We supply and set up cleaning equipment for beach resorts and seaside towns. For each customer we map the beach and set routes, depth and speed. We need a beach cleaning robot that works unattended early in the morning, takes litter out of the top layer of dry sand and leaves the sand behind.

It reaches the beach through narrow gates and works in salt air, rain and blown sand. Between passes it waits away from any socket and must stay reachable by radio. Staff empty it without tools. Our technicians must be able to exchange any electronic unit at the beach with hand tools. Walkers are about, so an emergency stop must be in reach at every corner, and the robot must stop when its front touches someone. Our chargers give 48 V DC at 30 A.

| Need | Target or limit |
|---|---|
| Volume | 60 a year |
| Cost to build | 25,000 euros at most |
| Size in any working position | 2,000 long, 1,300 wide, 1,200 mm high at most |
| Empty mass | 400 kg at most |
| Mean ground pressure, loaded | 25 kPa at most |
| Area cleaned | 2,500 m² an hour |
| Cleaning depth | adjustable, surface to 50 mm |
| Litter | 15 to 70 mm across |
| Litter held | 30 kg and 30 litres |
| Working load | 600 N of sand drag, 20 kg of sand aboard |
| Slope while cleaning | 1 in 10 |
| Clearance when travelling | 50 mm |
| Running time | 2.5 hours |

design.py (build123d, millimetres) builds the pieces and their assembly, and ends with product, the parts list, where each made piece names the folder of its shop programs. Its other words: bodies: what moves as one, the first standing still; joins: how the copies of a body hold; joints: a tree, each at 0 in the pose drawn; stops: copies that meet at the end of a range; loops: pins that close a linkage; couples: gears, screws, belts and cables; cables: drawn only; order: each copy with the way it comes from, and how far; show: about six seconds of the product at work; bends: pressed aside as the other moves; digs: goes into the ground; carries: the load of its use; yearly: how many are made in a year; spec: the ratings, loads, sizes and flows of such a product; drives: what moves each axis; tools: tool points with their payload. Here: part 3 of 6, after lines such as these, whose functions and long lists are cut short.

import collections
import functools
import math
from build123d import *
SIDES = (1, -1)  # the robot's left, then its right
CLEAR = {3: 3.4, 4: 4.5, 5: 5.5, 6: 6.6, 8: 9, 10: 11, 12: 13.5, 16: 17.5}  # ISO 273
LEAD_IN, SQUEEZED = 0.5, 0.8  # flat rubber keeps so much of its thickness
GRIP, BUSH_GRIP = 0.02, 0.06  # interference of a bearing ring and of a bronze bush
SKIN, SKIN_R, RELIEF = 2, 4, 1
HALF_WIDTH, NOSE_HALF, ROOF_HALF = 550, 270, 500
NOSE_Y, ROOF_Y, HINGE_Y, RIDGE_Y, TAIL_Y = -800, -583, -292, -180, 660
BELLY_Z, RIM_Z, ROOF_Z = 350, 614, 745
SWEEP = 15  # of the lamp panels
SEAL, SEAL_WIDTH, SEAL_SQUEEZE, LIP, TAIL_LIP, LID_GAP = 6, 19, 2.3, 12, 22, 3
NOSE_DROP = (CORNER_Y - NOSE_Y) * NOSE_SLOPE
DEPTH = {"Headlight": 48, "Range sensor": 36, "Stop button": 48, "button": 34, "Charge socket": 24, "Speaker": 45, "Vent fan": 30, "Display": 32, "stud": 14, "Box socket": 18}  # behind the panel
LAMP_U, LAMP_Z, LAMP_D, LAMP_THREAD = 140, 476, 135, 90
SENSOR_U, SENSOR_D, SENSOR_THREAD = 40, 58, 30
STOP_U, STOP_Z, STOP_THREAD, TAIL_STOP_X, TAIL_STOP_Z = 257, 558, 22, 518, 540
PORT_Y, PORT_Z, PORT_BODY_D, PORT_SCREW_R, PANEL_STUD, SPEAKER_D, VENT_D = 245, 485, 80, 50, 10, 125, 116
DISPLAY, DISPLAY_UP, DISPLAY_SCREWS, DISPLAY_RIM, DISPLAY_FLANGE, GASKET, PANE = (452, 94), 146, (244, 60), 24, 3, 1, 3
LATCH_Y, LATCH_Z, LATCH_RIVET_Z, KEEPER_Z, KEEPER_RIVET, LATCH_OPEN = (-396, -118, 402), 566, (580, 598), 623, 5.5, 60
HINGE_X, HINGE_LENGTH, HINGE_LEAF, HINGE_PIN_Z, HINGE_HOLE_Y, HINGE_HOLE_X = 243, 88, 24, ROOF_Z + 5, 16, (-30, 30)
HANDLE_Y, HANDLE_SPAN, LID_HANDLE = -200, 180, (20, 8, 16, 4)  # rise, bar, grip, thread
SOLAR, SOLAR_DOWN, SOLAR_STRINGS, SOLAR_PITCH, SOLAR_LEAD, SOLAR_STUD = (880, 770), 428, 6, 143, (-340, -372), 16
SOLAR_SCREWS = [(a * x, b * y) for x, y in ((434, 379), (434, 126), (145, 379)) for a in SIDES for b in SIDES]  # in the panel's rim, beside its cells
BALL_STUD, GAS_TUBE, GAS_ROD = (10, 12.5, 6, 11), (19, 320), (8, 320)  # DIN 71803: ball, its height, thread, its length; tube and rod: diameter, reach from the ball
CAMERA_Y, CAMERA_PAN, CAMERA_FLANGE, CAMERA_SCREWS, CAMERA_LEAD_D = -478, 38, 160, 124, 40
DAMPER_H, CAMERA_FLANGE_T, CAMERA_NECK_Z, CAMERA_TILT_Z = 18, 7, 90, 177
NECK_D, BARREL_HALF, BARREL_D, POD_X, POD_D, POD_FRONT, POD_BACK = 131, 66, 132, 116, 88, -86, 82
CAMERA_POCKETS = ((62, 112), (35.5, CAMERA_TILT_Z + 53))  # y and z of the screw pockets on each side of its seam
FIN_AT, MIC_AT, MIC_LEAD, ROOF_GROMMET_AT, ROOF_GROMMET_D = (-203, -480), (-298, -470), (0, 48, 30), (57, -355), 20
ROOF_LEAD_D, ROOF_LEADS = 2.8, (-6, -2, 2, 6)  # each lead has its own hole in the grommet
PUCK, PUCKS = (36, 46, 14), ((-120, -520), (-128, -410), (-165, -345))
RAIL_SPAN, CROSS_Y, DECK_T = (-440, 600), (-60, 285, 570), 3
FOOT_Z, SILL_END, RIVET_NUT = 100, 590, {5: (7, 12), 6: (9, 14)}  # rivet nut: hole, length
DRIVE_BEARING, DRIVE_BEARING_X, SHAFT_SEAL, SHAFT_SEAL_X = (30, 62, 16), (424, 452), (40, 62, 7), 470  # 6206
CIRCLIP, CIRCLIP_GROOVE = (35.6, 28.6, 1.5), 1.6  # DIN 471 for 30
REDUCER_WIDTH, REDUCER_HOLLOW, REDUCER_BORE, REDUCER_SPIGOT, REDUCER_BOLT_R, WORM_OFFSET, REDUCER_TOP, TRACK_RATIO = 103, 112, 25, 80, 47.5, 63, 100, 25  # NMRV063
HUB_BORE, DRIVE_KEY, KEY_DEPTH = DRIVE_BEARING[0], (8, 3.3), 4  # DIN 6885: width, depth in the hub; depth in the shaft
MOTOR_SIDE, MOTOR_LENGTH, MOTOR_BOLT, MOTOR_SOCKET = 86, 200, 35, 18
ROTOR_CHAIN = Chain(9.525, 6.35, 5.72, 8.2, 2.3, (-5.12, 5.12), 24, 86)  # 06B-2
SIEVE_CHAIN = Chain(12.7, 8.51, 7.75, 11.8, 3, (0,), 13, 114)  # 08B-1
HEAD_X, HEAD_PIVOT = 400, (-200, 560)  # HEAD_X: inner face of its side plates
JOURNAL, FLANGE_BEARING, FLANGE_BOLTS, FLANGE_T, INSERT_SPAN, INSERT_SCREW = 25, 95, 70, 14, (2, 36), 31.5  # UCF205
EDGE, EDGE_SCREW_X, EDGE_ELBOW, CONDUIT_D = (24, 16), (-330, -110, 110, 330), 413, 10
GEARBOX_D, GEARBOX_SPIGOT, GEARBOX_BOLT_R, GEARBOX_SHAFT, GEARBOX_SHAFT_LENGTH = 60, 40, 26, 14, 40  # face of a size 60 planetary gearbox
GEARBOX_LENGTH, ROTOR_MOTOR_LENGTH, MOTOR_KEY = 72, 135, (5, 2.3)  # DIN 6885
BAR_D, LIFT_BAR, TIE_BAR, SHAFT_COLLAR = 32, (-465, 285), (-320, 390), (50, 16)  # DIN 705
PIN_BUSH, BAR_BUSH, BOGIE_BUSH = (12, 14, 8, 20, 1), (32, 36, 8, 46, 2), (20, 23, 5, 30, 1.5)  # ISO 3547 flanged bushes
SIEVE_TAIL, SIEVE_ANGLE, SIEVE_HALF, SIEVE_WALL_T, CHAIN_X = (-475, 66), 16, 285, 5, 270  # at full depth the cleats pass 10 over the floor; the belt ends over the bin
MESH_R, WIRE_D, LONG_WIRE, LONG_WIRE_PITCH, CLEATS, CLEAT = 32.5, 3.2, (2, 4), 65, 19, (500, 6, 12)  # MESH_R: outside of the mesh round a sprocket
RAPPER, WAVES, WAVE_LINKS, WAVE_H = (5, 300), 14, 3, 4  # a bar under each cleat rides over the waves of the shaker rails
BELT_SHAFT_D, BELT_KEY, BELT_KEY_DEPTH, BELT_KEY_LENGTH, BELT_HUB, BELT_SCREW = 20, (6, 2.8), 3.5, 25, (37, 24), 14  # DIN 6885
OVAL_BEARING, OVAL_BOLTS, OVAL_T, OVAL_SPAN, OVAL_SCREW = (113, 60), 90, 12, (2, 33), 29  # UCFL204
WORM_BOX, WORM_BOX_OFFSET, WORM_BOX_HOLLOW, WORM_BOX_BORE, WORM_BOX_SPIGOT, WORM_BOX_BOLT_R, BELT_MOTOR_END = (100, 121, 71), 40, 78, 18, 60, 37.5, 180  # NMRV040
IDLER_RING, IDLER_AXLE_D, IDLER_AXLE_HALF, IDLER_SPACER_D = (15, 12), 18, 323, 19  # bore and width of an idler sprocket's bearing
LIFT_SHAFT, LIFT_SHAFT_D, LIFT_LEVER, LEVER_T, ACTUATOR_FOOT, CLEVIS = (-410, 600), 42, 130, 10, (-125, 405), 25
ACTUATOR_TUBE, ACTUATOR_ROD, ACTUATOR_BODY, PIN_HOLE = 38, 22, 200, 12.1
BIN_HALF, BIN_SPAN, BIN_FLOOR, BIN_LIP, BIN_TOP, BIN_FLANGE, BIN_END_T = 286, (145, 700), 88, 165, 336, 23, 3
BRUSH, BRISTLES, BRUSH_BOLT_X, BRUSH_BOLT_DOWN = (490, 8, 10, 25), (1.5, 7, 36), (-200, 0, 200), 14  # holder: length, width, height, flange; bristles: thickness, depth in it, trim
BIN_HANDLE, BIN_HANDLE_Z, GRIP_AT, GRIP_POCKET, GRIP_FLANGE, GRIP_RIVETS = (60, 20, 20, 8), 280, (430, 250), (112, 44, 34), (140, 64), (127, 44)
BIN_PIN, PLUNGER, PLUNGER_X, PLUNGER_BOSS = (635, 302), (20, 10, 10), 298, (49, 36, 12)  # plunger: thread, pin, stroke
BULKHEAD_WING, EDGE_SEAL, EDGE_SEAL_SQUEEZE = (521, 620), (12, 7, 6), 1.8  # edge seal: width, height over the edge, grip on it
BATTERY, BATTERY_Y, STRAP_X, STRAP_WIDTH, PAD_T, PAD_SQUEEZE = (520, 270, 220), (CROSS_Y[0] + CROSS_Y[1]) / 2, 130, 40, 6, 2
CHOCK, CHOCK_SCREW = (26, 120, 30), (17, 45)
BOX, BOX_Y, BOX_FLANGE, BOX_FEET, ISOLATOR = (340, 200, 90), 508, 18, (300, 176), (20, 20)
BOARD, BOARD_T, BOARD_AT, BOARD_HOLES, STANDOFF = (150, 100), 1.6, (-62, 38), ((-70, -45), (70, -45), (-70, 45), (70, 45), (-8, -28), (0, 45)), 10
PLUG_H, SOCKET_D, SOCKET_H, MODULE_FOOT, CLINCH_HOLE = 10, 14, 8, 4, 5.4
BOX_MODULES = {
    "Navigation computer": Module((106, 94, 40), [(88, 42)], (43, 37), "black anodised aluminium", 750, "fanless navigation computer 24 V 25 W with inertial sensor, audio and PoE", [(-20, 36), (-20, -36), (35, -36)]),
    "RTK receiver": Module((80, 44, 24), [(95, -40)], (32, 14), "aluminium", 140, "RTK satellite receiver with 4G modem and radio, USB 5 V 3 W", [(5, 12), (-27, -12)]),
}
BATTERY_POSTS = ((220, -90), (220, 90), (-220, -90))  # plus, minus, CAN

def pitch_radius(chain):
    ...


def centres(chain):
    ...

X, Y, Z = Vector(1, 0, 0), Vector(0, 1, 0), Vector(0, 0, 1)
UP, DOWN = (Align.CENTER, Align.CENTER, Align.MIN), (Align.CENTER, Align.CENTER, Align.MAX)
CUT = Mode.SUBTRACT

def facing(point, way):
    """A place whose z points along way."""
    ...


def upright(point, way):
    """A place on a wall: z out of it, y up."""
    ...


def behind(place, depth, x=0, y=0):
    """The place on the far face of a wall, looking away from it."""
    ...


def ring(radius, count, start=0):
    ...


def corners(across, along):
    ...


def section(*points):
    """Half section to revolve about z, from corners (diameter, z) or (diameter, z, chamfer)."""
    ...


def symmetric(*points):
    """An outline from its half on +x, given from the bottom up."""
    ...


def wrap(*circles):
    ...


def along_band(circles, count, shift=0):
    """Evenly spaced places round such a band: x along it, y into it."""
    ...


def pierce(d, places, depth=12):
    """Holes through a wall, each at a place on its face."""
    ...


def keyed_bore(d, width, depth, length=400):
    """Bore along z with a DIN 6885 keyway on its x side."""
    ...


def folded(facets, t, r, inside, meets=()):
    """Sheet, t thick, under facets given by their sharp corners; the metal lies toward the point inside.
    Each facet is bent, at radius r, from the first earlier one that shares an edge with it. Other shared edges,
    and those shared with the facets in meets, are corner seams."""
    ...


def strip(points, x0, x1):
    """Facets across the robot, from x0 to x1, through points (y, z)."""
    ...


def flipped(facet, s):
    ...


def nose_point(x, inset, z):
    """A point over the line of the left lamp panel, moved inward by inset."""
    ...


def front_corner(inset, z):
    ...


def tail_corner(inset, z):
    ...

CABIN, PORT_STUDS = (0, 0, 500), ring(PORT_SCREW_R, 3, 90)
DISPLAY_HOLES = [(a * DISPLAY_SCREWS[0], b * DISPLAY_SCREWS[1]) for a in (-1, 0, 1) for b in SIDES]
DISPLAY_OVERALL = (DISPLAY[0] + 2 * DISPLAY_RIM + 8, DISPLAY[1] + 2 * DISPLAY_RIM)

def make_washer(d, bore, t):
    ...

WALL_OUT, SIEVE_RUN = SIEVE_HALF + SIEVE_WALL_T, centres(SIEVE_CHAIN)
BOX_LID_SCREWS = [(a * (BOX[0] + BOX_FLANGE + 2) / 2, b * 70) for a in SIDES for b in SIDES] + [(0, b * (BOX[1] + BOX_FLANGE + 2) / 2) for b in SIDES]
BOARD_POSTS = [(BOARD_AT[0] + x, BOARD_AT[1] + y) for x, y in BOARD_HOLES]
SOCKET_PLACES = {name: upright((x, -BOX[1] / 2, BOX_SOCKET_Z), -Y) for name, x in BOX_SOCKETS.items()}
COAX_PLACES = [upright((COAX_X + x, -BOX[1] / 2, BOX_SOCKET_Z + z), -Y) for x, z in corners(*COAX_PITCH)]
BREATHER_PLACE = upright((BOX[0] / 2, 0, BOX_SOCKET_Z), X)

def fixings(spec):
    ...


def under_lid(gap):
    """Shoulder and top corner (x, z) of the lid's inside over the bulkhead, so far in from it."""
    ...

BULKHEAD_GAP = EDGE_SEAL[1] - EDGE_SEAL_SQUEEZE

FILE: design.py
def make_battery_strap():
    foot, wall, top = CROSS_Y[1] - BATTERY_Y + 14, BATTERY[1] / 2 + DECK_T + 1, BATTERY[2] + PAD_T - PAD_SQUEEZE + DECK_T
    with BuildPart() as strap:
        half = [(wall, top), (wall, DECK_T), (foot, DECK_T)]
        add(folded(strip([(-wall, top), *half], -STRAP_WIDTH / 2, STRAP_WIDTH / 2) + strip([(-y, z) for y, z in half], -STRAP_WIDTH / 2, STRAP_WIDTH / 2), DECK_T, 4, (0, 0, 0)))
        pierce(CLEAR[6] + 0.4, [Pos(0, y - BATTERY_Y) for y in CROSS_Y[:2]])
    return strap.part


def make_battery_chock():
    """An angle at each end of the battery; its foot points along x."""
    foot, length, high = CHOCK
    run = lambda a, b: [(a[0], -length / 2, a[1]), (b[0], -length / 2, b[1]), (b[0], length / 2, b[1]), (a[0], length / 2, a[1])]
    with BuildPart() as chock:
        add(folded([run((0, 0), (foot, 0)), run((0, 0), (0, high))], DECK_T, 4, (foot, 0, high)))
        pierce(CLEAR[6], [Pos(CHOCK_SCREW[0], a * CHOCK_SCREW[1]) for a in SIDES])
    return chock.part


def make_control_box():
    x, y, z = BOX[0] / 2, BOX[1] / 2, BOX[2] - SKIN
    floor = [(x, y), (-x, y), (-x, -y), (x, -y)]
    walls, flanges = [], []
    for a, b in zip(floor, floor[1:] + floor[:1]):
        walls.append([(*a, 0), (*b, 0), (*b, z), (*a, z)])
        flanges.append([(*a, z), (*b, z), *[(u + math.copysign(BOX_FLANGE, u), v + math.copysign(BOX_FLANGE, v), z) for u, v in (b, a)]])
    facets = [[(*p, 0) for p in floor], *walls, *flanges]
    with BuildPart() as box:
        add(folded(facets, SKIN, SKIN, (0, 0, z)))
        pierce(16.3, SOCKET_PLACES.values())
        pierce(12.3, [*COAX_PLACES, BREATHER_PLACE])
        pierce(CLEAR[5], [Pos(p) for p in corners(*BOX_FEET)])
        pierce(4.2, [Pos(p) for p in BOARD_POSTS])
        pierce(CLEAR[4], [Pos(at) * Pos(p) for spec in BOX_MODULES.values() for at in spec.places for p in fixings(spec)])
        pierce(CLINCH_HOLE, [Pos(*p, z) for p in BOX_LID_SCREWS], SKIN + 1)
    return box.part


def make_box_top(t, opening):
    """The control box's lid, or with the opening its gasket."""
    with BuildPart() as sheet:
        with BuildSketch():
            RectangleRounded(BOX[0] + 2 * BOX_FLANGE, BOX[1] + 2 * BOX_FLANGE, 12)
            with Locations(*BOX_LID_SCREWS):
                Circle(CLEAR[4] / 2, mode=CUT)
            if opening:
                RectangleRounded(BOX[0], BOX[1], 3, mode=CUT)
        extrude(amount=t)
    return sheet.part


def make_controller_board():
    with BuildPart() as board:
        with BuildSketch():
            Rectangle(*BOARD)
            with Locations(*BOARD_HOLES):
                Circle(3.2 / 2, mode=CUT)
        extrude(amount=BOARD_T)
    return board.part


# ---------------------------------------------------------------- bought fasteners and machine parts

BUTTON_HEAD = {3: (5.7, 1.65), 4: (7.6, 2.2), 5: (9.5, 2.75), 6: (10.5, 3.3), 8: (14, 4.4), 10: (17.5, 5.5)}
CAP_HEAD = {4: 7, 5: 8.5, 6: 10, 8: 13}
HEXAGON = {4: (7, 2.8, 3.2, 5), 5: (8, 3.5, 4.7, 6.2), 6: (10, 4, 5.2, 7), 8: (13, 5.3, 6.8, 9.2), 10: (16, 6.4, 8.4, 11.4), 12: (18, 7.5, 10.8, 14.4), 16: (24, 10, 14.8, 19.6)}  # flats, head, nut, lock nut
SHOULDER = {8: (13, 5.5, 6, 11), 12: (18, 9, 10, 16)}  # ISO 7379: head, its height, thread, its length


def hexagon(flats, z, height, mode=Mode.ADD):
    with BuildSketch(Plane.XY.offset(z)) as sketch:
        RegularPolygon(flats / 2, 6, major_radius=False)
    extrude(sketch.sketch, amount=height, mode=mode)

@functools.cache
def make_fastener(name):
    """A screw or nut by its standard name, such as ISO7380 M6x12. Screws without a lock nut or a patch are set with threadlocker."""
    kind, size = name.split()[:2]
    d, length = (*map(int, size.lstrip("M").split("x")), 0)[:2]
    with BuildPart() as part:
        if length:
            Cylinder(d / 2, length, align=DOWN)
        if kind == "ISO7380":
            across, high = BUTTON_HEAD[d]
            revolve(section((0, 0), (across, 0), (across, 0.15 * high), (0.9 * across, 0.4 * high), (0.4 * across, high), (0, high)), Axis.Z)
            hexagon(0.33 * across, high, -0.6 * high, CUT)
        elif kind == "ISO4762":
            Cylinder(CAP_HEAD[d] / 2, d, align=UP)
            hexagon(0.8 * d, d, -d / 2, CUT)
        elif kind == "ISO10644":  # a cap screw with a captive washer
            Cylinder(d, 1.6, align=UP)
            Cylinder(CAP_HEAD[d] / 2, d + 1.6, align=UP)
            hexagon(0.8 * d, d + 1.6, -d / 2, CUT)
        elif kind == "ISO10642":
            Cone(d / 2, 1.12 * d, 0.62 * d, align=DOWN)
        elif kind == "ISO4017":
            hexagon(HEXAGON[d][0], 0, HEXAGON[d][1])
        elif kind == "DIN6921":
            Cone(1.08 * d, 0.85 * d, 2.5, align=UP)
            hexagon(HEXAGON[d][0] - 2, 0, d - 0.5)
        elif kind == "RIVET":
            revolve(section((0, 0), (5.2, 0), (3.6, 1.2), (0, 1.7)), Axis.Z)
            revolve(section((0, -length), (0, -length - 1.7), (3.6, -length - 1.2), (5.2, -length)), Axis.Z)
        elif kind in ("ISO4032", "ISO10511"):
            hexagon(HEXAGON[d][0], 0, HEXAGON[d][2])
            if kind == "ISO10511":
                Cylinder(0.42 * HEXAGON[d][0], HEXAGON[d][3], align=UP)
            Cylinder(d / 2, 50, mode=CUT)
    return part.part


@functools.cache
def make_shoulder_screw(d, length):
    """Its origin is the shoulder's end, which seats on the work."""
    head, high, thread, reach = SHOULDER[d]
    with BuildPart() as screw:
        revolve(section((0, -reach), (thread, -reach), (thread, 0), (d - 0.03, 0), (d - 0.03, length), (head, length), (head, length + high, 0.8), (0, length + high)), Axis.Z)
        hexagon(d / 2, length + high, -high / 2, CUT)
    return screw.part


def make_ring_nut(d, height=4):
    with BuildPart() as nut:
        hexagon(d + 6, 0, height)
        Cylinder(d / 2, 3 * height, mode=CUT)
    return nut.part


def make_bearing_ring(size, outer):  # sealed both sides; balls, cage and seals are drawn as part of the outer ring
    bore, outside, width = size
    race = bore + 0.32 * (outside - bore)
    with BuildPart() as part:
        if outer:
            revolve(section((race + 0.1, 0.3), (outside - 0.3 * (outside - bore), 0.3), (outside - 0.3 * (outside - bore), 0), (outside, 0), (outside, width), (outside - 0.3 * (outside - bore), width), (outside - 0.3 * (outside - bore), width - 0.3), (race + 0.1, width - 0.3)), Axis.Z)
        else:
            revolve(section((bore, 0), (race, 0), (race, width), (bore, width)), Axis.Z)
    return part.part


def make_drive_bearing(outer):  # as above; the row of balls runs in the inner ring's groove
    bore, outside, width = DRIVE_BEARING
    race, play = bore + 0.32 * (outside - bore), 0.05 * outer
    groove = [(race + 2 * play, width / 2 - 3 + play), (race - 3 + 2 * play, width / 2 - 3 + play), (race - 3 + 2 * play, width / 2 + 3 - play), (race + 2 * play, width / 2 + 3 - play)]
    rim = outside - 0.3 * (outside - bore)
    with BuildPart() as part:
        if outer:
            revolve(section((outside, 0), (rim, 0), (rim, 0.3), (race + 0.1, 0.3), *groove, (race + 0.1, width - 0.3), (rim, width - 0.3), (rim, width), (outside, width)), Axis.Z)
        else:
            revolve(section((bore, 0), (race, 0), *groove, (race, width), (bore, width)), Axis.Z)
    return part.part


def make_circlip():
    """Its two eyes are left out"""
    with BuildPart() as clip:
        add(make_washer(*CIRCLIP))
        Box(CIRCLIP[0], 3, 3 * CIRCLIP[2], align=(Align.MIN, Align.CENTER, Align.CENTER), mode=CUT)
    return clip.part


def make_flanged_bush(size):
    bore, outside, length, flange_d, flange = size
    with BuildPart() as bush:
        revolve(section((bore + 0.05, -length), (outside + GRIP, -length), (outside + GRIP, 0), (flange_d, 0), (flange_d, flange), (bore + 0.05, flange)), Axis.Z)
    return bush.part


def make_key(width, height, length):
    """DIN 6885 key along z, standing on x = 0."""
    with BuildPart() as key:
        with BuildSketch(Plane.YZ):
            SlotOverall(length - 0.1, width - 0.02, rotation=90)
        extrude(amount=height)
    return key.part


def make_shaft_collar():
    with BuildPart() as collar:
        revolve(section((BAR_D + 0.04, 0), (SHAFT_COLLAR[0], 0, 1), (*SHAFT_COLLAR, 1), (BAR_D + 0.04, SHAFT_COLLAR[1])), Axis.Z)
        pierce(8, [facing((SHAFT_COLLAR[0] / 2, 0, SHAFT_COLLAR[1] / 2), X)])
    return collar.part


def make_insert(bore, span, screw):
    """Inner ring of a housed bearing, with the hole for its set screw."""
    with BuildPart() as insert:
        revolve(section((bore, span[0]), (bore + 9, span[0]), (bore + 9, span[1], 0.5), (bore, span[1])), Axis.Z)
        pierce(6, [facing((bore / 2 + 4.5, 0, screw), X)], 6)
    return insert.part


def make_flange_bearing():
    """Cast housing of a UCF205, with its grease nipple."""
    with BuildPart() as housing:
        with BuildSketch():
            RectangleRounded(FLANGE_BEARING, FLANGE_BEARING, 12)
        extrude(amount=FLANGE_T)
        with Locations((0, 0, FLANGE_T)):
            Cone(35, 31, 13, align=UP)
        with Locations(NIPPLE):
            Cylinder(3, 8, align=UP)
        Cylinder((JOURNAL + 9.1) / 2, 80, mode=CUT)
        pierce(12, [Pos(p) for p in corners(FLANGE_BOLTS, FLANGE_BOLTS)], FLANGE_T)
    return housing.part


NIPPLE = facing((0, 31, FLANGE_T + 6), Y)


def make_nipple_cap():
    with BuildPart() as cap:
        revolve(section((6, 4), (10, 4), (10, 14, 2), (0, 14), (0, 8), (6, 8)), Axis.Z)
    return cap.part


def make_oval_bearing():
    """Cast housing of a UCFL204."""
    ear = (OVAL_BEARING[0] - OVAL_BOLTS) / 2
    with BuildPart() as housing:
        with BuildSketch():
            add(wrap((-OVAL_BOLTS / 2, 0, ear), (0, 0, OVAL_BEARING[1] / 2), (OVAL_BOLTS / 2, 0, ear), (0, 0, OVAL_BEARING[1] / 2)))
        extrude(amount=OVAL_T)
        with Locations((0, 0, OVAL_T)):
            Cone(29, 27, 13, align=UP)
        Cylinder((BELT_SHAFT_D + 9.1) / 2, 80, mode=CUT)
        pierce(12, [Pos(a * OVAL_BOLTS / 2, 0) for a in SIDES], OVAL_T)
    return housing.part


def toothed_rims(chain, turn=0):
    """A sprocket's rows of teeth, about z = 0."""
    r, seat = pitch_radius(chain), chain.roller / 2
    with BuildSketch() as rim:
        Circle(r + 0.6 * seat)
        with PolarLocations(r, chain.teeth, turn):
            add(wrap((0, 0, seat + 0.3), (6, 0, seat + 3.5)), mode=CUT)
    for z in chain.rows:
        extrude(Pos(0, 0, z) * rim.sketch, amount=0.46 * chain.inside, both=True)


def make_chain_sprocket(chain, hub, screw, bore, key, turn=0):
    """Its hub is on +z, with a set screw on the key."""
    with BuildPart() as sprocket:
        toothed_rims(chain, turn)
        with Locations((0, 0, chain.rows[0])):
            Cylinder(hub[0] / 2, hub[1] - chain.rows[0], align=UP)
        keyed_bore(bore, *key)
        with Locations(facing((0, 0, screw), X)):
            Cylinder(3, hub[0] / 2 + 1, align=UP, mode=CUT)
    return sprocket.part


def make_idler_sprocket(inner):
    """The sprocket with its sealed bearing, or that bearing's inner ring."""
    bore, half = IDLER_RING[0], IDLER_RING[1] / 2
    race = lambda play: [(21 + play, half), (21 + play, 3 + play), (26 + play, 3 + play), (26 + play, -3 - play), (21 + play, -3 - play), (21 + play, -half)]
    with BuildPart() as part:
        if inner:
            revolve(section((bore, -half), (bore, half), *race(0)), Axis.Z)
        else:
            toothed_rims(SIEVE_CHAIN, 180)
            Cylinder(BELT_HUB[0] / 2, 9)
            revolve(section((0, -half), (0, half), *race(0.1)), Axis.Z, mode=CUT)
    return part.part


def chain_line(chain, out=0):
    """The circles that a chain wraps: one at the origin, one on x."""
    return [(x, 0, pitch_radius(chain) + out) for x in (0, centres(chain))]


def chain_places(chain, shift=0):
    """The places of a chain's rollers, or so many links past them; one roller lies at each far end."""
    arc = math.pi * pitch_radius(chain)
    return along_band(chain_line(chain), chain.links, (shift - chain.links * arc / (centres(chain) + arc) / 4) % 1)


def chain_strands(chain, middle=0):
    """The links of each side are drawn as one band"""
    with BuildSketch() as plates:
        add(wrap(*chain_line(chain, chain.plate_h / 2)))
        add(wrap(*chain_line(chain, -chain.plate_h / 2)), mode=CUT)
    with BuildSketch() as rollers:
        with Locations(*chain_places(chain)):
            Circle(chain.roller / 2)
    for z in chain.rows:
        for a in SIDES:
            extrude(Pos(0, 0, middle + z + a * chain.inside / 2) * plates.sketch, amount=chain.plate_t, dir=a * Z)
        extrude(Pos(0, 0, middle + z - chain.inside / 2) * rollers.sketch, amount=chain.inside, dir=Z)


def make_rotor_chain():
    with BuildPart() as chain:
        chain_strands(ROTOR_CHAIN)
    return chain.part


def make_sieve_belt():
    """Mesh between two chains, with cleats and rapping bars. Of its long wires every fifth is drawn"""
    chain, (width, thick, high) = SIEVE_CHAIN, CLEAT
    out = MESH_R - pitch_radius(chain)
    links, every = chain_places(chain, 0.5), chain.links // CLEATS
    middle = min(range(chain.links), key=lambda k: (links[k].position - Vector(SIEVE_RUN / 2, MESH_R)).length)
    wires = [place * Pos(0, LONG_WIRE[1] / 2 - out) for place in links]
    with BuildPart() as belt:
        for s in SIDES:
            chain_strands(chain, s * CHAIN_X)
        with BuildSketch(*[Plane.XY.offset((k + 0.5) * LONG_WIRE_PITCH) for k in range(-4, 4)]):
            add(wrap(*chain_line(chain, out)))
            add(wrap(*chain_line(chain, out - LONG_WIRE[1])), mode=CUT)
        extrude(amount=LONG_WIRE[0] / 2, both=True)
        with BuildSketch():
            with Locations(*wires):
                Circle(WIRE_D / 2)
        extrude(amount=CHAIN_X - chain.inside / 2 - 1, both=True)
        with BuildSketch():
            with Locations(*wires[middle % every :: every]):
                Rectangle(thick, high + LONG_WIRE[1] / 2, align=(Align.CENTER, Align.MAX))
        extrude(amount=width / 2, both=True)
        with BuildSketch():
            with Locations(*links[middle % every :: every]):
                Circle(RAPPER[0] / 2)
        extrude(amount=RAPPER[1] / 2, both=True)
    return belt.part


def make_brush(bristles):
    """Stands on the bin's lip, along x, and sweeps off what clings to the belt. Its bristles are drawn as one strip"""
    (length, width, back, flange), (thick, root, trim) = BRUSH, BRISTLES
    with BuildPart() as part:
        if not bristles:
            with BuildSketch(Plane.YZ):
                Polygon((0, -flange), (SKIN, -flange), (SKIN, 0), (width, 0), (width, back), (0, back), align=None)
            extrude(amount=length / 2, both=True)
            pierce(CLEAR[5], [facing((x, 0, -BRUSH_BOLT_DOWN), Y) for x in BRUSH_BOLT_X])
        with Locations((0, width / 2, back - root)):
            Box(length - 2 * SKIN, thick, root + trim, align=(Align.CENTER, Align.CENTER, Align.MIN), mode=Mode.ADD if bristles else CUT)
    return part.part


# ---------------------------------------------------------------- bought drives

WORM_WHEEL_D, WORM_D = 102, 23


def make_reducer_case():
    """Output along z, about the middle of its width; the worm stands along y, ahead of it on -x."""
    half = REDUCER_WIDTH / 2
    with BuildPart() as case:
        with BuildSketch():
            with Locations((-15, 0)):
                RectangleRounded(174, 144, 18)
        extrude(amount=half - 8, both=True)
        Cylinder(56, REDUCER_WIDTH)
        Cylinder(REDUCER_SPIGOT / 2, REDUCER_WIDTH + 5)
        with Locations(facing((-WORM_OFFSET, 0, 0), Y)):
            Cylinder(34, REDUCER_TOP, align=UP)
        with Locations((-WORM_OFFSET, REDUCER_TOP - 7, 0)):
            Box(MOTOR_SIDE + 4, 14, MOTOR_SIDE + 4)
        with BuildSketch():
            with Locations((-WORM_OFFSET - 37, 0)):
                with GridLocations(1, 16, 1, 7):
                    Rectangle(12, 8)
        extrude(amount=half, both=True, mode=CUT)
        Cylinder(WORM_WHEEL_D / 2 + 0.2, 26.4, mode=CUT)
        Cylinder(20.05, 2 * REDUCER_WIDTH, mode=CUT)
        with Locations(facing((-WORM_OFFSET, -55.2, 0), Y)):
            Cylinder(WORM_D / 2 + 0.05, 2 * REDUCER_TOP, align=UP, mode=CUT)
        with Locations(facing((-WORM_OFFSET, REDUCER_TOP - 52, 0), Y)):
            Cylinder(17.05, 12.4, mode=CUT)
        with Locations(*[facing((*p, a * half), -a * Z) for p in ring(REDUCER_BOLT_R, 4, 45) for a in SIDES]):
            Cylinder(4, 16, align=UP, mode=CUT)
        pierce(6, [facing((x - WORM_OFFSET, REDUCER_TOP, z), Y) for x, z in corners(2 * MOTOR_BOLT, 2 * MOTOR_BOLT)], 14)
    return case.part


def make_worm_wheel():
    with BuildPart() as wheel:
        Cylinder(20, REDUCER_HOLLOW)
        Cylinder(WORM_WHEEL_D / 2, 26)
        keyed_bore(REDUCER_BORE, *DRIVE_KEY)
    return wheel.part


def make_worm():
    """Its top, which takes the motor's shaft, is the origin."""
    with BuildPart() as worm:
        revolve(section((0, -REDUCER_TOP - 55), (WORM_D, -REDUCER_TOP - 55), (WORM_D, -58), (34, -58), (34, -46), (WORM_D, -46), (WORM_D, -1), (14, -1), (14, -32), (0, -32)), Axis.Z)
        with Locations((0, 0, -1)):
            Box(9.3, 5, 31, align=(Align.MIN, Align.CENTER, Align.MAX), mode=CUT)
    return worm.part


def make_track_motor():
    with BuildPart() as motor:
        with BuildSketch():
            RectangleRounded(MOTOR_SIDE, MOTOR_SIDE, 6)
        extrude(amount=MOTOR_LENGTH - 55)
        with Locations(*[(*p, 10) for p in corners(MOTOR_SIDE, MOTOR_SIDE)]):
            Box(30, 30, MOTOR_LENGTH, align=UP, mode=CUT)
        Cylinder(38, MOTOR_LENGTH, align=UP)  # brake and encoder
        with Locations(facing((0, 0, MOTOR_LENGTH - 12), Y)):
            Cylinder(4, 70, align=UP)  # the brake's hand release
        with Locations(*[(0, a * MOTOR_SOCKET, MOTOR_LENGTH) for a in SIDES]):
            Cylinder(10, SOCKET_H, align=UP)
        revolve(section((0, 0), (14.1, 0), (14.1, 19.8), (44.4, 19.8), (44.4, 120.2), (14.1, 120.2), (14.1, 180.2), (0, 180.2)), Axis.Z, mode=CUT)
        pierce(CLEAR[6], [Pos(p) for p in corners(2 * MOTOR_BOLT, 2 * MOTOR_BOLT)], 10)
    return motor.part


def make_track_motor_rotor():
    with BuildPart() as rotor:
        revolve(section((0, -30), (13.98, -30), (13.98, 20), (44, 20), (44, 120), (14, 120), (14, 180), (0, 180)), Axis.Z)
        with Locations((0, 0, -4)):
            Box(9, 4.98, 24, align=(Align.MIN, Align.CENTER, Align.MAX))
    return rotor.part


def make_gearmotor():
    """Planetary gearbox and motor behind its mounting face."""
    gear, motor_length = GEARBOX_LENGTH, ROTOR_MOTOR_LENGTH
    with BuildPart() as case:
        Cylinder(GEARBOX_D / 2, gear, align=DOWN)
        Cylinder(GEARBOX_SPIGOT / 2, 3, align=UP)
        with BuildSketch(Plane.XY.offset(-gear)):
            RectangleRounded(GEARBOX_D, GEARBOX_D, 9)
        extrude(amount=-motor_length)
        with Locations((0, 0, -gear - motor_length)):
            Cylinder(9, SOCKET_H, align=DOWN)
        revolve(section((0, -40.2), (30.2, -40.2), (30.2, -9.8), (17.1, -9.8), (17.1, 3), (0, 3)), Axis.Z, mode=CUT)
        with Locations(*ring(GEARBOX_BOLT_R, 4, 45)):
            Cylinder(2.5, 12, align=DOWN, mode=CUT)
    return case.part


def make_gearmotor_shaft():
    end = GEARBOX_SHAFT_LENGTH
    with BuildPart() as shaft:
        revolve(section((0, -40), (30, -40), (30, -10), (17, -10), (17, 10), (GEARBOX_SHAFT - 0.04, 10), (GEARBOX_SHAFT - 0.04, end), (5, end), (5, end - 14), (0, end - 14)), Axis.Z)
        with Locations((4, 0, end - 2)):
            Box(5, 4.98, 25, align=(Align.MIN, Align.CENTER, Align.MAX))
    return shaft.part


def make_belt_gearmotor():
    """Worm gearbox behind its mounting face, with its motor toward -x."""
    along, high, wide = WORM_BOX
    with BuildPart() as case:
        with BuildSketch(Plane.XY.offset(-3)):
            with Locations((0, (high - along) / 2)):
                RectangleRounded(along, high, 12)
        extrude(amount=6 - wide)
        Cylinder(WORM_BOX_BOLT_R + 6, wide, align=DOWN)
        Cylinder(WORM_BOX_SPIGOT / 2, 2.5, align=UP)
        with BuildSketch(Plane(facing((-along / 2, WORM_BOX_OFFSET, -wide / 2), -X))):
            RectangleRounded(GEARBOX_D, GEARBOX_D, 9)
        extrude(amount=BELT_MOTOR_END - along / 2)
        with Locations(facing((-BELT_MOTOR_END, WORM_BOX_OFFSET, -wide / 2), -X)):
            Cylinder(9, SOCKET_H, align=UP)
        Cylinder(15.05, 4 * wide, mode=CUT)
        with Locations((0, 0, -wide / 2)):
            Cylinder(30.2, 20.4, mode=CUT)
        with Locations(*ring(WORM_BOX_BOLT_R, 4, 45)):
            Cylinder(3, 13, align=DOWN, mode=CUT)
    return case.part


def make_belt_gearmotor_shaft():
    with BuildPart() as shaft:
        with Locations((0, 0, -WORM_BOX[2] / 2)):
            Cylinder(15, WORM_BOX_HOLLOW)
            Cylinder(30, 20)
        keyed_bore(WORM_BOX_BORE, *BELT_KEY)
    return shaft.part


def make_actuator_body():
    """Along x from its rear eye, whose pin is z."""
    with BuildPart() as body:
        Cylinder(13, CLEVIS - 1)
        with Locations((14, 0, 0)):
            Box(28, 22, CLEVIS - 1)
        with BuildSketch(Plane.YZ.offset(24)):
            add(wrap((0, 0, 22), (-48, 0, 27)))
        extrude(amount=36)
        with Locations(facing((24, 0, 0), X)):
            Cylinder(ACTUATOR_TUBE / 2, ACTUATOR_BODY, align=UP)
        with Locations(facing((24, -48, 0), X)):
            Cylinder(25, 135, align=UP)
        with Locations(facing((56, 0, 0), X)):
            Cylinder(ACTUATOR_ROD / 2 + 0.05, ACTUATOR_BODY, align=UP, mode=CUT)
        Cylinder(PIN_BUSH[1] / 2, 2 * CLEVIS, mode=CUT)
    return body.part


def make_actuator_rod():
    with BuildPart() as rod:
        with Locations(facing((0, 0, 0), -X)):
            Cylinder(ACTUATOR_ROD / 2, 190, align=UP)
        Cylinder(13, CLEVIS - 1)
        Cylinder(PIN_BUSH[1] / 2, 2 * CLEVIS, mode=CUT)
    return rod.part


def make_gas_spring(rod):
    """Its rod or its tube, along x from its own ball socket, which opens toward -z. The socket's spring clip is left out"""
    with BuildPart() as part:
        with Locations((0, 0, -4)):
            Cylinder(8, 12, align=UP)
        with Locations(facing((0, 0, 0), X)):
            Cylinder(GAS_ROD[0] / 2 - 0.1, GAS_ROD[1] if rod else 24, align=UP)
        if not rod:
            with Locations(facing((20, 0, 0), X)):
                Cylinder(GAS_TUBE[0] / 2, GAS_TUBE[1] - 20, align=UP)
            with Locations(facing((25, 0, 0), X)):
                Cylinder(GAS_ROD[0] / 2 - 0.05, GAS_TUBE[1], align=UP, mode=CUT)
        Sphere(BALL_STUD[0] / 2 + 0.05, mode=CUT)
        Cylinder(BALL_STUD[0] / 2 + 0.05, 5, align=DOWN, mode=CUT)
    return part.part


def make_ball_stud():
    """Its origin is on the seat of its hexagon."""
    ball, high, thread, length = BALL_STUD
    with BuildPart() as stud:
        Cylinder(thread / 2, length, align=DOWN)
        hexagon(10, 0, 3)
        Cylinder(3, high, align=UP)
        with Locations((0, 0, high)):
            Sphere(ball / 2)
    return stud.part


# ---------------------------------------------------------------- bought camera, looking along -y


def make_camera_damper():
    with BuildPart() as damper:
        for z in (0, DAMPER_H - 3):
            with BuildSketch(Plane.XY.offset(z)):
                RectangleRounded(CAMERA_FLANGE, CAMERA_FLANGE, 14)
            extrude(amount=3)
        Cylinder(52, DAMPER_H, align=UP)
        with GridLocations(CAMERA_SCREWS, CAMERA_SCREWS, 2, 2):
            Cylinder(12, DAMPER_H, align=UP)
            Cylinder(3, DAMPER_H, align=UP, mode=CUT)
        Cylinder(CAMERA_LEAD_D / 2, DAMPER_H, align=UP, mode=CUT)
    return damper.part


def make_camera_base():
    top = DAMPER_H + CAMERA_FLANGE_T
    with BuildPart() as base:
        with BuildSketch(Plane.XY.offset(DAMPER_H)):
            RectangleRounded(CAMERA_FLANGE, CAMERA_FLANGE, 14)
            with GridLocations(CAMERA_SCREWS, CAMERA_SCREWS, 2, 2):
                Circle(CLEAR[6] / 2, mode=CUT)
        extrude(amount=CAMERA_FLANGE_T)
        revolve(section((0, top), (NECK_D + 19, top), (NECK_D + 11, top + 6), (NECK_D + 2, CAMERA_NECK_Z - 1, 1), (60.1, CAMERA_NECK_Z - 1), (60.1, 59.8), (80.2, 59.8), (80.2, 49.8), (0, 49.8)), Axis.Z)
        revolve(section((0, 49.8), (80.2, 49.8), (80.2, 60.2), (60.1, 60.2), (60.1, CAMERA_NECK_Z), (0, CAMERA_NECK_Z)), Axis.Z, mode=CUT)
    return base.part


def make_camera_head():
    with BuildPart() as head:
        with BuildSketch(Plane.XY.offset(CAMERA_TILT_Z)):
            with BuildLine():
                arc = ThreePointArc((-BARREL_HALF, BARREL_D / 2 - 12), (0, BARREL_D / 2), (BARREL_HALF, BARREL_D / 2 - 12))
                Polyline(arc @ 1, (BARREL_HALF, 0), (-BARREL_HALF, 0), arc @ 0)
            make_face()
        revolve(axis=Axis((0, 0, CAMERA_TILT_Z), X))
        with BuildSketch(Plane.YZ):  # the ridge along its top
            with Locations((0, CAMERA_TILT_Z + BARREL_D / 2 - 17)):
                RectangleRounded(64, 36, 12)
        extrude(amount=BARREL_HALF - 1, both=True)
        revolve(section((0, 50), (80, 50), (80, 60), (60, 60), (60, CAMERA_NECK_Z + 0.5), (NECK_D, CAMERA_NECK_Z + 0.5, 1), (NECK_D - 5, CAMERA_TILT_Z), (0, CAMERA_TILT_Z)), Axis.Z)
        with BuildSketch(Plane.YZ):  # seam between its halves
            with Locations((0, CAMERA_TILT_Z)):
                Circle(BARREL_D)
            add(wrap((0, CAMERA_TILT_Z, BARREL_D / 2 - 3), (-NECK_D / 2 + 2, CAMERA_NECK_Z, 0), (-45, 40, 0), (45, 40, 0), (NECK_D / 2 - 2, CAMERA_NECK_Z, 0)), mode=CUT)
        extrude(amount=1, both=True, mode=CUT)
        pierce(30.1, [facing((0, 0, CAMERA_TILT_Z), X)], BARREL_D)
        seats = [facing((s * 9, a * y, z), s * X) for s in SIDES for a in SIDES for y, z in CAMERA_POCKETS]
        with Locations(*seats):
            Cylinder(3.5, BARREL_HALF, align=UP, mode=CUT)
        with Locations(*seats[len(seats) // 2 :]):  # the heads of the screws that join the halves
            Cylinder(2.7, 3, align=UP)
    return head.part


def make_camera_pods():
    """Lens pod and lamp pod on their tilt shaft, each under a sun shade."""
    r = POD_D / 2
    with BuildPart() as pods:
        Cylinder(15, 2 * POD_X, rotation=(0, 90, 0))
        for s in SIDES:
            with Locations(facing((s * (BARREL_HALF + 0.2), 0, 0), s * X)):
                Cylinder(r - 3, 35, align=UP)
            with Locations(facing((s * POD_X, 0, 0), Y)):
                add(Solid.revolve(section((0, POD_FRONT), (POD_D + 2, POD_FRONT, 2), (POD_D + 2, POD_FRONT + 10), (POD_D, POD_FRONT + 10), (POD_D, POD_BACK, 6), (0, POD_BACK)), 360, Axis.Z))
            with BuildSketch(Plane.XZ.offset(-POD_BACK - 6)):
                with Locations((s * (POD_X + 3), -7)):
                    RectangleRounded(POD_D + 22, POD_D + 34, r + 4)
                    RectangleRounded(POD_D + 17, POD_D + 29, r + 1.5, mode=CUT)
                Polygon(*[(s * x, z) for x, z in ((POD_X - 34, 20), (POD_X, 20), (POD_X, -32), (2 * POD_X, -32), (2 * POD_X, POD_D), (POD_X - 34, POD_D))][::s], align=None, mode=Mode.INTERSECT)
            extrude(amount=POD_BACK - POD_FRONT + 30)
            with Locations(*[facing((s * (POD_X + r - 2), y, 0), s * X) for y in (-45, 45)]):
                Cylinder(4, 17, align=UP)
            front = upright((s * POD_X, POD_FRONT, 0), -Y)
            pierce(66 if s > 0 else 38, [front], 4)
            pierce(4, [front * Pos(p) for p in ring(r - 5, 4, 20) + [(0, 33)] * (s < 0)], 2)
        with Locations(upright((-POD_X, POD_FRONT, -30), -Y) * Rot(0, 0, -15)):  # wiper
            Box(48, 7, 5, align=UP)
    return pods.part


def make_camera_emitters():
    with BuildPart() as disc:
        Cylinder(33, 3, align=UP)
        with Locations((0, 0, 3), *[(*p, 3) for p in ring(21.5, 7, 90)]):
            Cone(3, 8.5, 2.5, align=DOWN, mode=CUT)
    return disc.part


# ---------------------------------------------------------------- bought fittings: z points out of the panel


def make_dome(d, height, bore=0):
    """A lens or cap."""
    with BuildPart() as dome:
        revolve(section((bore, 0), (d, 0), (d, height, min(0.45 * height, (d - bore) / 5)), (bore, height)), Axis.Z)
    return dome.part


def port_studs(face):
    """Three screws that come with the unit; their heads show on its rim."""
    with Locations(*PORT_STUDS):
        Cylinder(2, PANEL_STUD, align=DOWN)
    with Locations(*[(*p, face - 1) for p in PORT_STUDS]):
        Cone(4.2, 2, 3, align=UP)


def make_headlight():
    with BuildPart() as lamp:
        revolve(section((0, -DEPTH["Headlight"]), (LAMP_THREAD - 4, -DEPTH["Headlight"], 14), (LAMP_THREAD - 4, -16), (LAMP_THREAD, -16), (LAMP_THREAD, 0), (LAMP_D, 0), (LAMP_D, 13, 4), (112, 13), (112, 9), (88, 9), (88, 13), (54, 9), (0, 9)), Axis.Z)
    return lamp.part


def make_panel_unit(head_d, head, thread, depth, seat_d=0):
    """A sensor, button or socket: its head, and a threaded barrel through the panel."""
    with BuildPart() as unit:
        revolve(section((0, -depth), (thread - 3, -depth), (thread - 3, -16), (thread, -16), (thread, 0), (head_d, 0), (head_d, head, head / 3), (0, head)), Axis.Z)
        if seat_d:
            pierce(seat_d, [Pos(0, 0, head)], 1)
    return unit.part


def make_range_sensor():
    """With its oblong window between two small eyes."""
    head = 10
    with BuildPart() as sensor:
        add(make_panel_unit(SENSOR_D, head, SENSOR_THREAD, DEPTH["Range sensor"], 48))
        with BuildSketch(Plane.XY.offset(head)):
            RectangleRounded(38, 20, 3)
            with Locations((0, 16), (0, -16)):
                Circle(2.5)
        extrude(amount=-2.5, mode=CUT)
    return sensor.part


def make_stop_body():
    """With its yellow guard: two wings and a lower arch over them, open at the bottom."""
    with BuildPart() as body:
        revolve(section((0, -DEPTH["Stop button"]), (STOP_THREAD - 2, -DEPTH["Stop button"]), (STOP_THREAD - 2, -16), (STOP_THREAD, -16), (STOP_THREAD, 0), (46, 0), (52, 30), (47, 30), (41, 4), (20, 4), (20, 18), (0, 18)), Axis.Z)
        with Locations((0, 21, 21), (0, -21, 4)):
            Box(34, 16, 30, align=UP, mode=CUT)
    return body.part


def make_speaker():
    with BuildPart() as speaker:
        revolve(section((0, -DEPTH["Speaker"]), (PORT_BODY_D, -DEPTH["Speaker"], 18), (PORT_BODY_D, 0), (SPEAKER_D, 0), (SPEAKER_D, 11, 3), (90, 12), (0, 16)), Axis.Z)
        with Locations(*[(0, y, 11) for y in range(-36, 37, 12)]):
            Box(66, 5, 8, align=UP, mode=CUT)
        port_studs(12)
    return speaker.part


def make_vent():
    with BuildPart() as vent:
        revolve(section((0, -DEPTH["Vent fan"]), (PORT_BODY_D, -DEPTH["Vent fan"]), (PORT_BODY_D, 0), (VENT_D, 0), (VENT_D, 9, 3), (0, 9)), Axis.Z)
        with BuildSketch(Plane.XY.offset(2)):
            with GridLocations(1, 14, 1, 6):
                Rectangle(VENT_D, 7)
            Circle(PORT_SCREW_R - 5, mode=Mode.INTERSECT)
        extrude(amount=9, mode=CUT)
        port_studs(9)
    return vent.part


def make_display():
    with BuildPart() as display:
        with BuildSketch():
            RectangleRounded(*DISPLAY_OVERALL, 6)
        extrude(amount=-DISPLAY_FLANGE)
        Box(*DISPLAY, DEPTH["Display"], align=DOWN)
        pierce(CLEAR[4], [Pos(p) for p in DISPLAY_HOLES])
    return display.part


def make_block(size, radius=0):
    with BuildPart() as block:
        Box(*size, align=UP)
        if radius:
            fillet(block.edges().filter_by(Axis.Z), radius)
            chamfer(block.edges().group_by(Axis.Z)[-1], min(radius, size[2]) / 3)
    return block.part


def make_rim_seal():
    """One strip all round the tub's rim, mitred at its corners."""
    insets, low, sweep = (0.3, 0.3 + SEAL_WIDTH), RIM_Z - NOSE_DROP, math.radians(SWEEP)
    tail, corner = ([at(inset, RIM_Z) for inset in insets] for at in (tail_corner, front_corner))
    knuckle = [nose_point(NOSE_HALF - inset * math.tan(sweep / 2), inset, low) for inset in insets]
    rise = lambda x, y: NOSE_DROP * ((x - NOSE_HALF) * math.cos(sweep) + (y - NOSE_Y) * math.sin(sweep)) * math.cos(sweep) / (HALF_WIDTH - NOSE_HALF)
    slope = [(x, y, low + rise(x, y)) for x, y, _ in knuckle + corner[::-1]]
    runs = [end + flipped(end[::-1], -1) for end in (tail, knuckle)] + [flipped(run, s) for run in (tail + corner[::-1], slope) for s in SIDES]
    with BuildPart() as seal:
        extrude([Face(Wire.make_polygon(run)) for run in runs], amount=SEAL, dir=Z)
    return seal.part


def make_solar_sheet():
    with BuildPart() as sheet:
        Box(*SOLAR, 2, align=UP)
        with Locations(SOLAR_LEAD):
            Cylinder(SOLAR_STUD / 2, DEPTH["stud"], align=DOWN)  # junction
        pierce(CLEAR[4], [Pos(p) for p in SOLAR_SCREWS])
    return sheet.part


FIN_SECTIONS = ((0, -8, 38, 78), (7, -7, 36, 75), (20, 3, 25, 63), (40, 23, 15, 43), (60, 42, 10, 23), (70, 49, 7, 12))  # z, y, half width, half length
FIN_HAUNCH = ((0, 24, 42, 43), (10, 24, 40, 41), (22, 26, 31, 33), (30, 28, 14, 18))  # the swelling on both sides of its tail


def make_fin_antenna():
    with BuildPart() as fin:
        for z, y, half_width, half_length in FIN_SECTIONS:
            with BuildSketch(Plane((0, y, z))):
                Ellipse(half_width, half_length)
        loft()
        for z, y, half_width, half_length in FIN_HAUNCH:
            with BuildSketch(Plane((0, y, z))):
                Ellipse(half_width, half_length)
        loft()
        Cylinder(6, DEPTH["stud"], align=DOWN)
    return fin.part


def make_microphone():
    with BuildPart() as mic:
        with BuildSketch(Plane.XY.offset(10)):
            RectangleRounded(54, 72, 24)
        extrude(amount=34)
        fillet(mic.edges().filter_by(Plane.XY), 14)
        with Locations(facing(MIC_LEAD, -Y)):
            Cone(4, 11, 20, align=UP)
        Cylinder(8, 12, align=UP)
        Cylinder(17, 3, align=UP)
        Cylinder(3, DEPTH["stud"], align=DOWN)
    return mic.part


def make_puck_antenna():
    with BuildPart() as puck:
        add(make_block(PUCK, 8))
        Cylinder(3, DEPTH["stud"], align=DOWN)
    return puck.part


def make_handle(rise, bar, grip, thread):
    with BuildPart() as handle:
        with BuildLine(Plane.XZ):
            FilletPolyline((-HANDLE_SPAN / 2, 0), (-HANDLE_SPAN / 2, rise), (HANDLE_SPAN / 2, rise), (HANDLE_SPAN / 2, 0), radius=bar)
        with BuildSketch(Plane((-HANDLE_SPAN / 2, 0, 0))):
            Circle(bar / 2)
        sweep()
        if grip > bar:
            with Locations((0, 0, rise)):
                Cylinder(grip / 2, 116, rotation=(0, 90, 0))
        pierce(thread, [Pos(s * HANDLE_SPAN / 2, 0) for s in SIDES], 2.5 * thread)
    return handle.part


def make_bin_grip():
    """A pressed pocket for four fingers, riveted on by its flange."""
    along, high, deep = GRIP_POCKET
    with BuildPart() as grip:
        with BuildSketch():
            RectangleRounded(*GRIP_FLANGE, 6)
            with Locations(*corners(*GRIP_RIVETS)):
                Circle(3.2 / 2, mode=CUT)
        extrude(amount=2)
        Box(along, high, deep, align=DOWN)
        with Locations((0, 0, 2)):
            Box(along - 3, high - 3, deep, align=DOWN, mode=CUT)
    return grip.part


def make_hinge_leaf(way):
    """The leaf ahead of the pin, which holds the pin, or the one behind it; the origin is on the pin."""
    drop, knuckle = ROOF_Z - HINGE_PIN_Z, HINGE_LENGTH / 5
    with BuildPart() as leaf:
        with Locations((0, way * (HINGE_LEAF + 5.5) / 2, drop)):
            Box(HINGE_LENGTH, HINGE_LEAF - 5.5, 2, align=UP)
        for k in (-2, 0, 2) if way < 0 else (-1, 1):
            with Locations((k * knuckle, 0, 0)):
                Cylinder(4.5, knuckle - 0.2, rotation=(0, 90, 0))
            with Locations((k * knuckle, way * 4, drop + 0.6)):
                Box(knuckle - 0.2, 5, 2, align=UP)
        Cylinder(2 if way < 0 else 2.05, HINGE_LENGTH - 1, rotation=(0, 90, 0), mode=Mode.ADD if way < 0 else CUT)
        pierce(CLEAR[5], [Pos(x, way * HINGE_HOLE_Y, drop) for x in HINGE_HOLE_X])
    return leaf.part


LATCH_OUT, LATCH_REACH = 8, KEEPER_Z - LATCH_Z + 5


def make_latch_base():
    """The origin is on the wall, under the pin; y is up."""
    with BuildPart() as base:
        with Locations((0, 17, 0)):
            Box(20, 46, 2, align=UP)
        with Locations((8.5, 0, 0), (-8.5, 0, 0)):
            Box(3, 12, LATCH_OUT + 4, align=UP)
        with Locations((0, 0, LATCH_OUT)):
            Cylinder(1.5, 20, rotation=(0, 90, 0))
        pierce(3.2, [Pos(0, z - LATCH_Z) for z in LATCH_RIVET_Z], 3)
    return base.part


def make_latch_lever():  # lever and bail as one
    with BuildPart() as lever:
        with Locations((0, 0, LATCH_OUT)):
            Cylinder(4.5, 13.8, rotation=(0, 90, 0))
        with Locations((0, 20, LATCH_OUT)):
            Box(13.8, 40, 6)
        with BuildSketch(Plane.XY.offset(LATCH_OUT - 1.5)):
            with Locations((0, (LATCH_REACH + 3 + 24) / 2)):
                RectangleRounded(24, LATCH_REACH + 3 - 24, 4)
                Rectangle(18, LATCH_REACH - 3 - 24, mode=CUT)
        extrude(amount=3)
        pierce(3.1, [facing((0, 0, LATCH_OUT), X)])
    return lever.part


def make_latch_keeper():
    with BuildPart() as keeper:
        Box(17, 10, 2, align=UP)
        with Locations((0, 3.5, 0)):
            Box(4, 3, LATCH_OUT + 1.5, align=UP)
        pierce(3.2, [Pos(a * KEEPER_RIVET, 0) for a in SIDES], 3)
    return keeper.part


EDGE_OUTLET = facing((EDGE_ELBOW, EDGE[0] / 2, EDGE[1] / 2), Y)

def make_safety_edge():
    with BuildPart() as edge:
        Box(2 * (HEAD_X + 2), *EDGE, align=UP)
        fillet(edge.edges().filter_by(Axis.X).group_by(Axis.Z)[-1], 9)
        with Locations(EDGE_OUTLET * Pos(0, 0, -EDGE[0] / 2 - 6)):  # the elbow that takes its conduit
            Cylinder(CONDUIT_D / 2 + 1, EDGE[0] / 2 + 6, align=UP)
        with Locations(facing((HEAD_X, 0, EDGE[1] / 2), X)):
            Cylinder(CONDUIT_D / 2, EDGE_ELBOW - HEAD_X, align=UP)
        pierce(4, [Pos(x, 0) for x in EDGE_SCREW_X], 8)
    return edge.part


def make_index_pin(moving):
    """Its body, screwed into the rail's boss from outside, or its pin with the knob; z points at the bin."""
    thread, pin, _ = PLUNGER
    tip = PLUNGER_X + PLUNGER_BOSS[2] - BIN_HALF - 1.5
    with BuildPart() as part:
        if moving:
            revolve(section((0, -52), (34, -52, 3), (34, -28, 3), (pin, -28), (pin, tip, 1.5), (0, tip)), Axis.Z)
        else:
            hexagon(24, 0, -28)
            Cylinder(thread / 2, PLUNGER_BOSS[2], align=UP)
            Cylinder(pin / 2 + 0.03, 80, mode=CUT)
    return part.part


def make_bulkhead_seal():
    """Edge trim with a soft bulb, along the top of the bulkhead."""
    width, high, grip = EDGE_SEAL
    outline = lambda gap, foot: symmetric((under_lid(gap)[0][0], foot), *under_lid(gap))
    foot = BULKHEAD_WING[1] + 20
    with BuildPart() as seal:
        extrude(outline(BULKHEAD_GAP - high, foot), amount=width / 2, both=True)
        extrude(outline(BULKHEAD_GAP, foot), amount=DECK_T / 2, both=True, mode=CUT)
        extrude(outline(BULKHEAD_GAP + grip, foot), amount=width / 2, both=True, mode=CUT)
    return seal.part


def make_battery():
    with BuildPart() as battery:
        Box(*BATTERY, align=UP)
        fillet(battery.edges().filter_by(Axis.Z), 10)
        chamfer(battery.edges().group_by(Axis.Z)[-1], 4)
        with Locations(*[(*p, BATTERY[2]) for p in BATTERY_POSTS]):
            Cylinder(10, SOCKET_H, align=UP)
    return battery.part


def make_module(spec):
    """An electrical unit, with cooling fins if its case is metal. On the deck it is screwed on from above, in the control box from below."""
    (across, along, high), finned = spec.size, "aluminium" in spec.finish
    with BuildPart() as module:
        Box(across, along, high, align=UP)
        fillet(module.edges().filter_by(Axis.Z), 4)
        if finned:
            with Locations((0, 0, high)):
                with GridLocations(9, 1, int(across / 9) - 1, 1):
                    Box(5, along - 44 if along > 60 else 6, high / 4, align=DOWN, mode=CUT)
        else:
            chamfer(module.edges().group_by(Axis.Z)[-1], 2)
        with Locations(*[(*p, high) for p in spec.sockets]):
            Cylinder(SOCKET_D / 2, SOCKET_H, align=UP)
        if spec in BOX_MODULES.values():
            pierce(4, [Pos(p) for p in fixings(spec)], 10)
        else:
            with Locations(*[(*p, high) for p in fixings(spec)]):
                CounterBoreHole(CLEAR[4] / 2, 4.5, high - MODULE_FOOT)
    return module.part


def make_grommet(d, wall, leads=()):
    """Open, or closed but for a tight hole at each of the leads."""
    bore = 0 if leads else d - 8
    with BuildPart() as grommet:
        revolve(section((bore, 3), (d + 8, 3, 1), (d + 8, 0), (d, 0), (d, -wall), (d + 3, -wall), (d + 3, -wall - 3, 1), (bore, -wall - 3)), Axis.Z)
        if leads:
            pierce(ROOF_LEAD_D, [Pos(0, y) for y in leads])
    return grommet.part


def make_rivet_nut(d):  # flush head; drawn without the bulge that setting raises behind the wall
    hole, length = RIVET_NUT[d]
    with BuildPart() as nut:
        revolve(section((d + 1, 0), (hole, 0), (hole, -length, LEAD_IN), (d, -length), (d, -length / 2), (d + 1, -length / 2)), Axis.Z)
    return nut.part


def make_blind_nut(d, outside, length, depths):
    """A standoff or rubber mount, tapped blind so deep from its top and from its foot."""
    with BuildPart() as nut:
        Cylinder(outside / 2, length, align=UP)
        for z, depth in zip((length, 0), depths):
            pierce(d, [Pos(0, 0, z)], depth)
    return nut.part


def make_clinch_nut():
    with BuildPart() as nut:
        revolve(section((4, -0.9), (5.4, -0.9), (5.4, 0), (7.9, 0), (7.9, 2), (4, 2)), Axis.Z)
    return nut.part


# ---------------------------------------------------------------- where each copy goes, in the order of assembly

PLACES, BODIES, JOINS, JOINTS, COUPLES, STOPS = {}, {"frame": []}, [], [], [], []
HAND = {1: "left", -1: "right"}


def copy(name, body, place):
    PLACES.setdefault(name, []).append(place)
    BODIES.setdefault(body, []).append(f"{name}-{len(PLACES[name])}")
    return BODIES[body][-1]


def way_of(place):
    return Plane(place).z_dir


def move(steps, copies, way, travel):
    step = {"put": list(copies), "from": [round(v, 4) + 0 for v in way], "travel": travel}
    steps.append(step)


def fit(steps, name, body, places, travel=60, way=None, **joins):
    """Copies of one piece, each coming along its own z unless way is given; joins: kind=[copies that it is joined to]."""
    places, ways = [places] if isinstance(places, Location) else places, {}
    names = [copy(name, body, place) for place in places]
    for one, place in zip(names, places):
        ways.setdefault(tuple(round(v, 4) for v in (way_of(place) if way is None else way)), []).append(one)
    for direction, some in ways.items():
        move(steps, some, direction, travel)
    JOINS.extend([one, other, kind] for kind, others in joins.items() for other in others for one in names)
    return names


def unit(steps, way, travel, *parts):
    """The parts (piece, body, place) of one bought unit, in one step."""
    names = [copy(*part) for part in parts]
    move(steps, names, way, travel)
    return names


def group(steps, name, built, way, travel):
    steps.append({"group": name, "steps": built})
    move(steps, ["@" + name], way, travel)


def bolt(steps, body, screw, nut, places, grip):
    fit(steps, screw, body, places, grip + 30)
    fit(steps, nut, body, [behind(place, grip) for place in places], 20)


def hinge(name, on, point, x=0, axis=X, **words):
    JOINTS.append({"name": name, "type": "hinge", "on": on, "moves": name, "at": [x, *point], "axis": list(axis), **words})


def bearing(steps, name, place, inner_body, outer_body, shaft, seat, way):
    inner, outer = unit(steps, way, 70, (name + " inner", inner_body, place), (name + " outer", outer_body, place))
    JOINS.extend([ring_, other, "press"] for ring_, other in ((inner, shaft), (outer, seat)) if other)
    return inner, outer
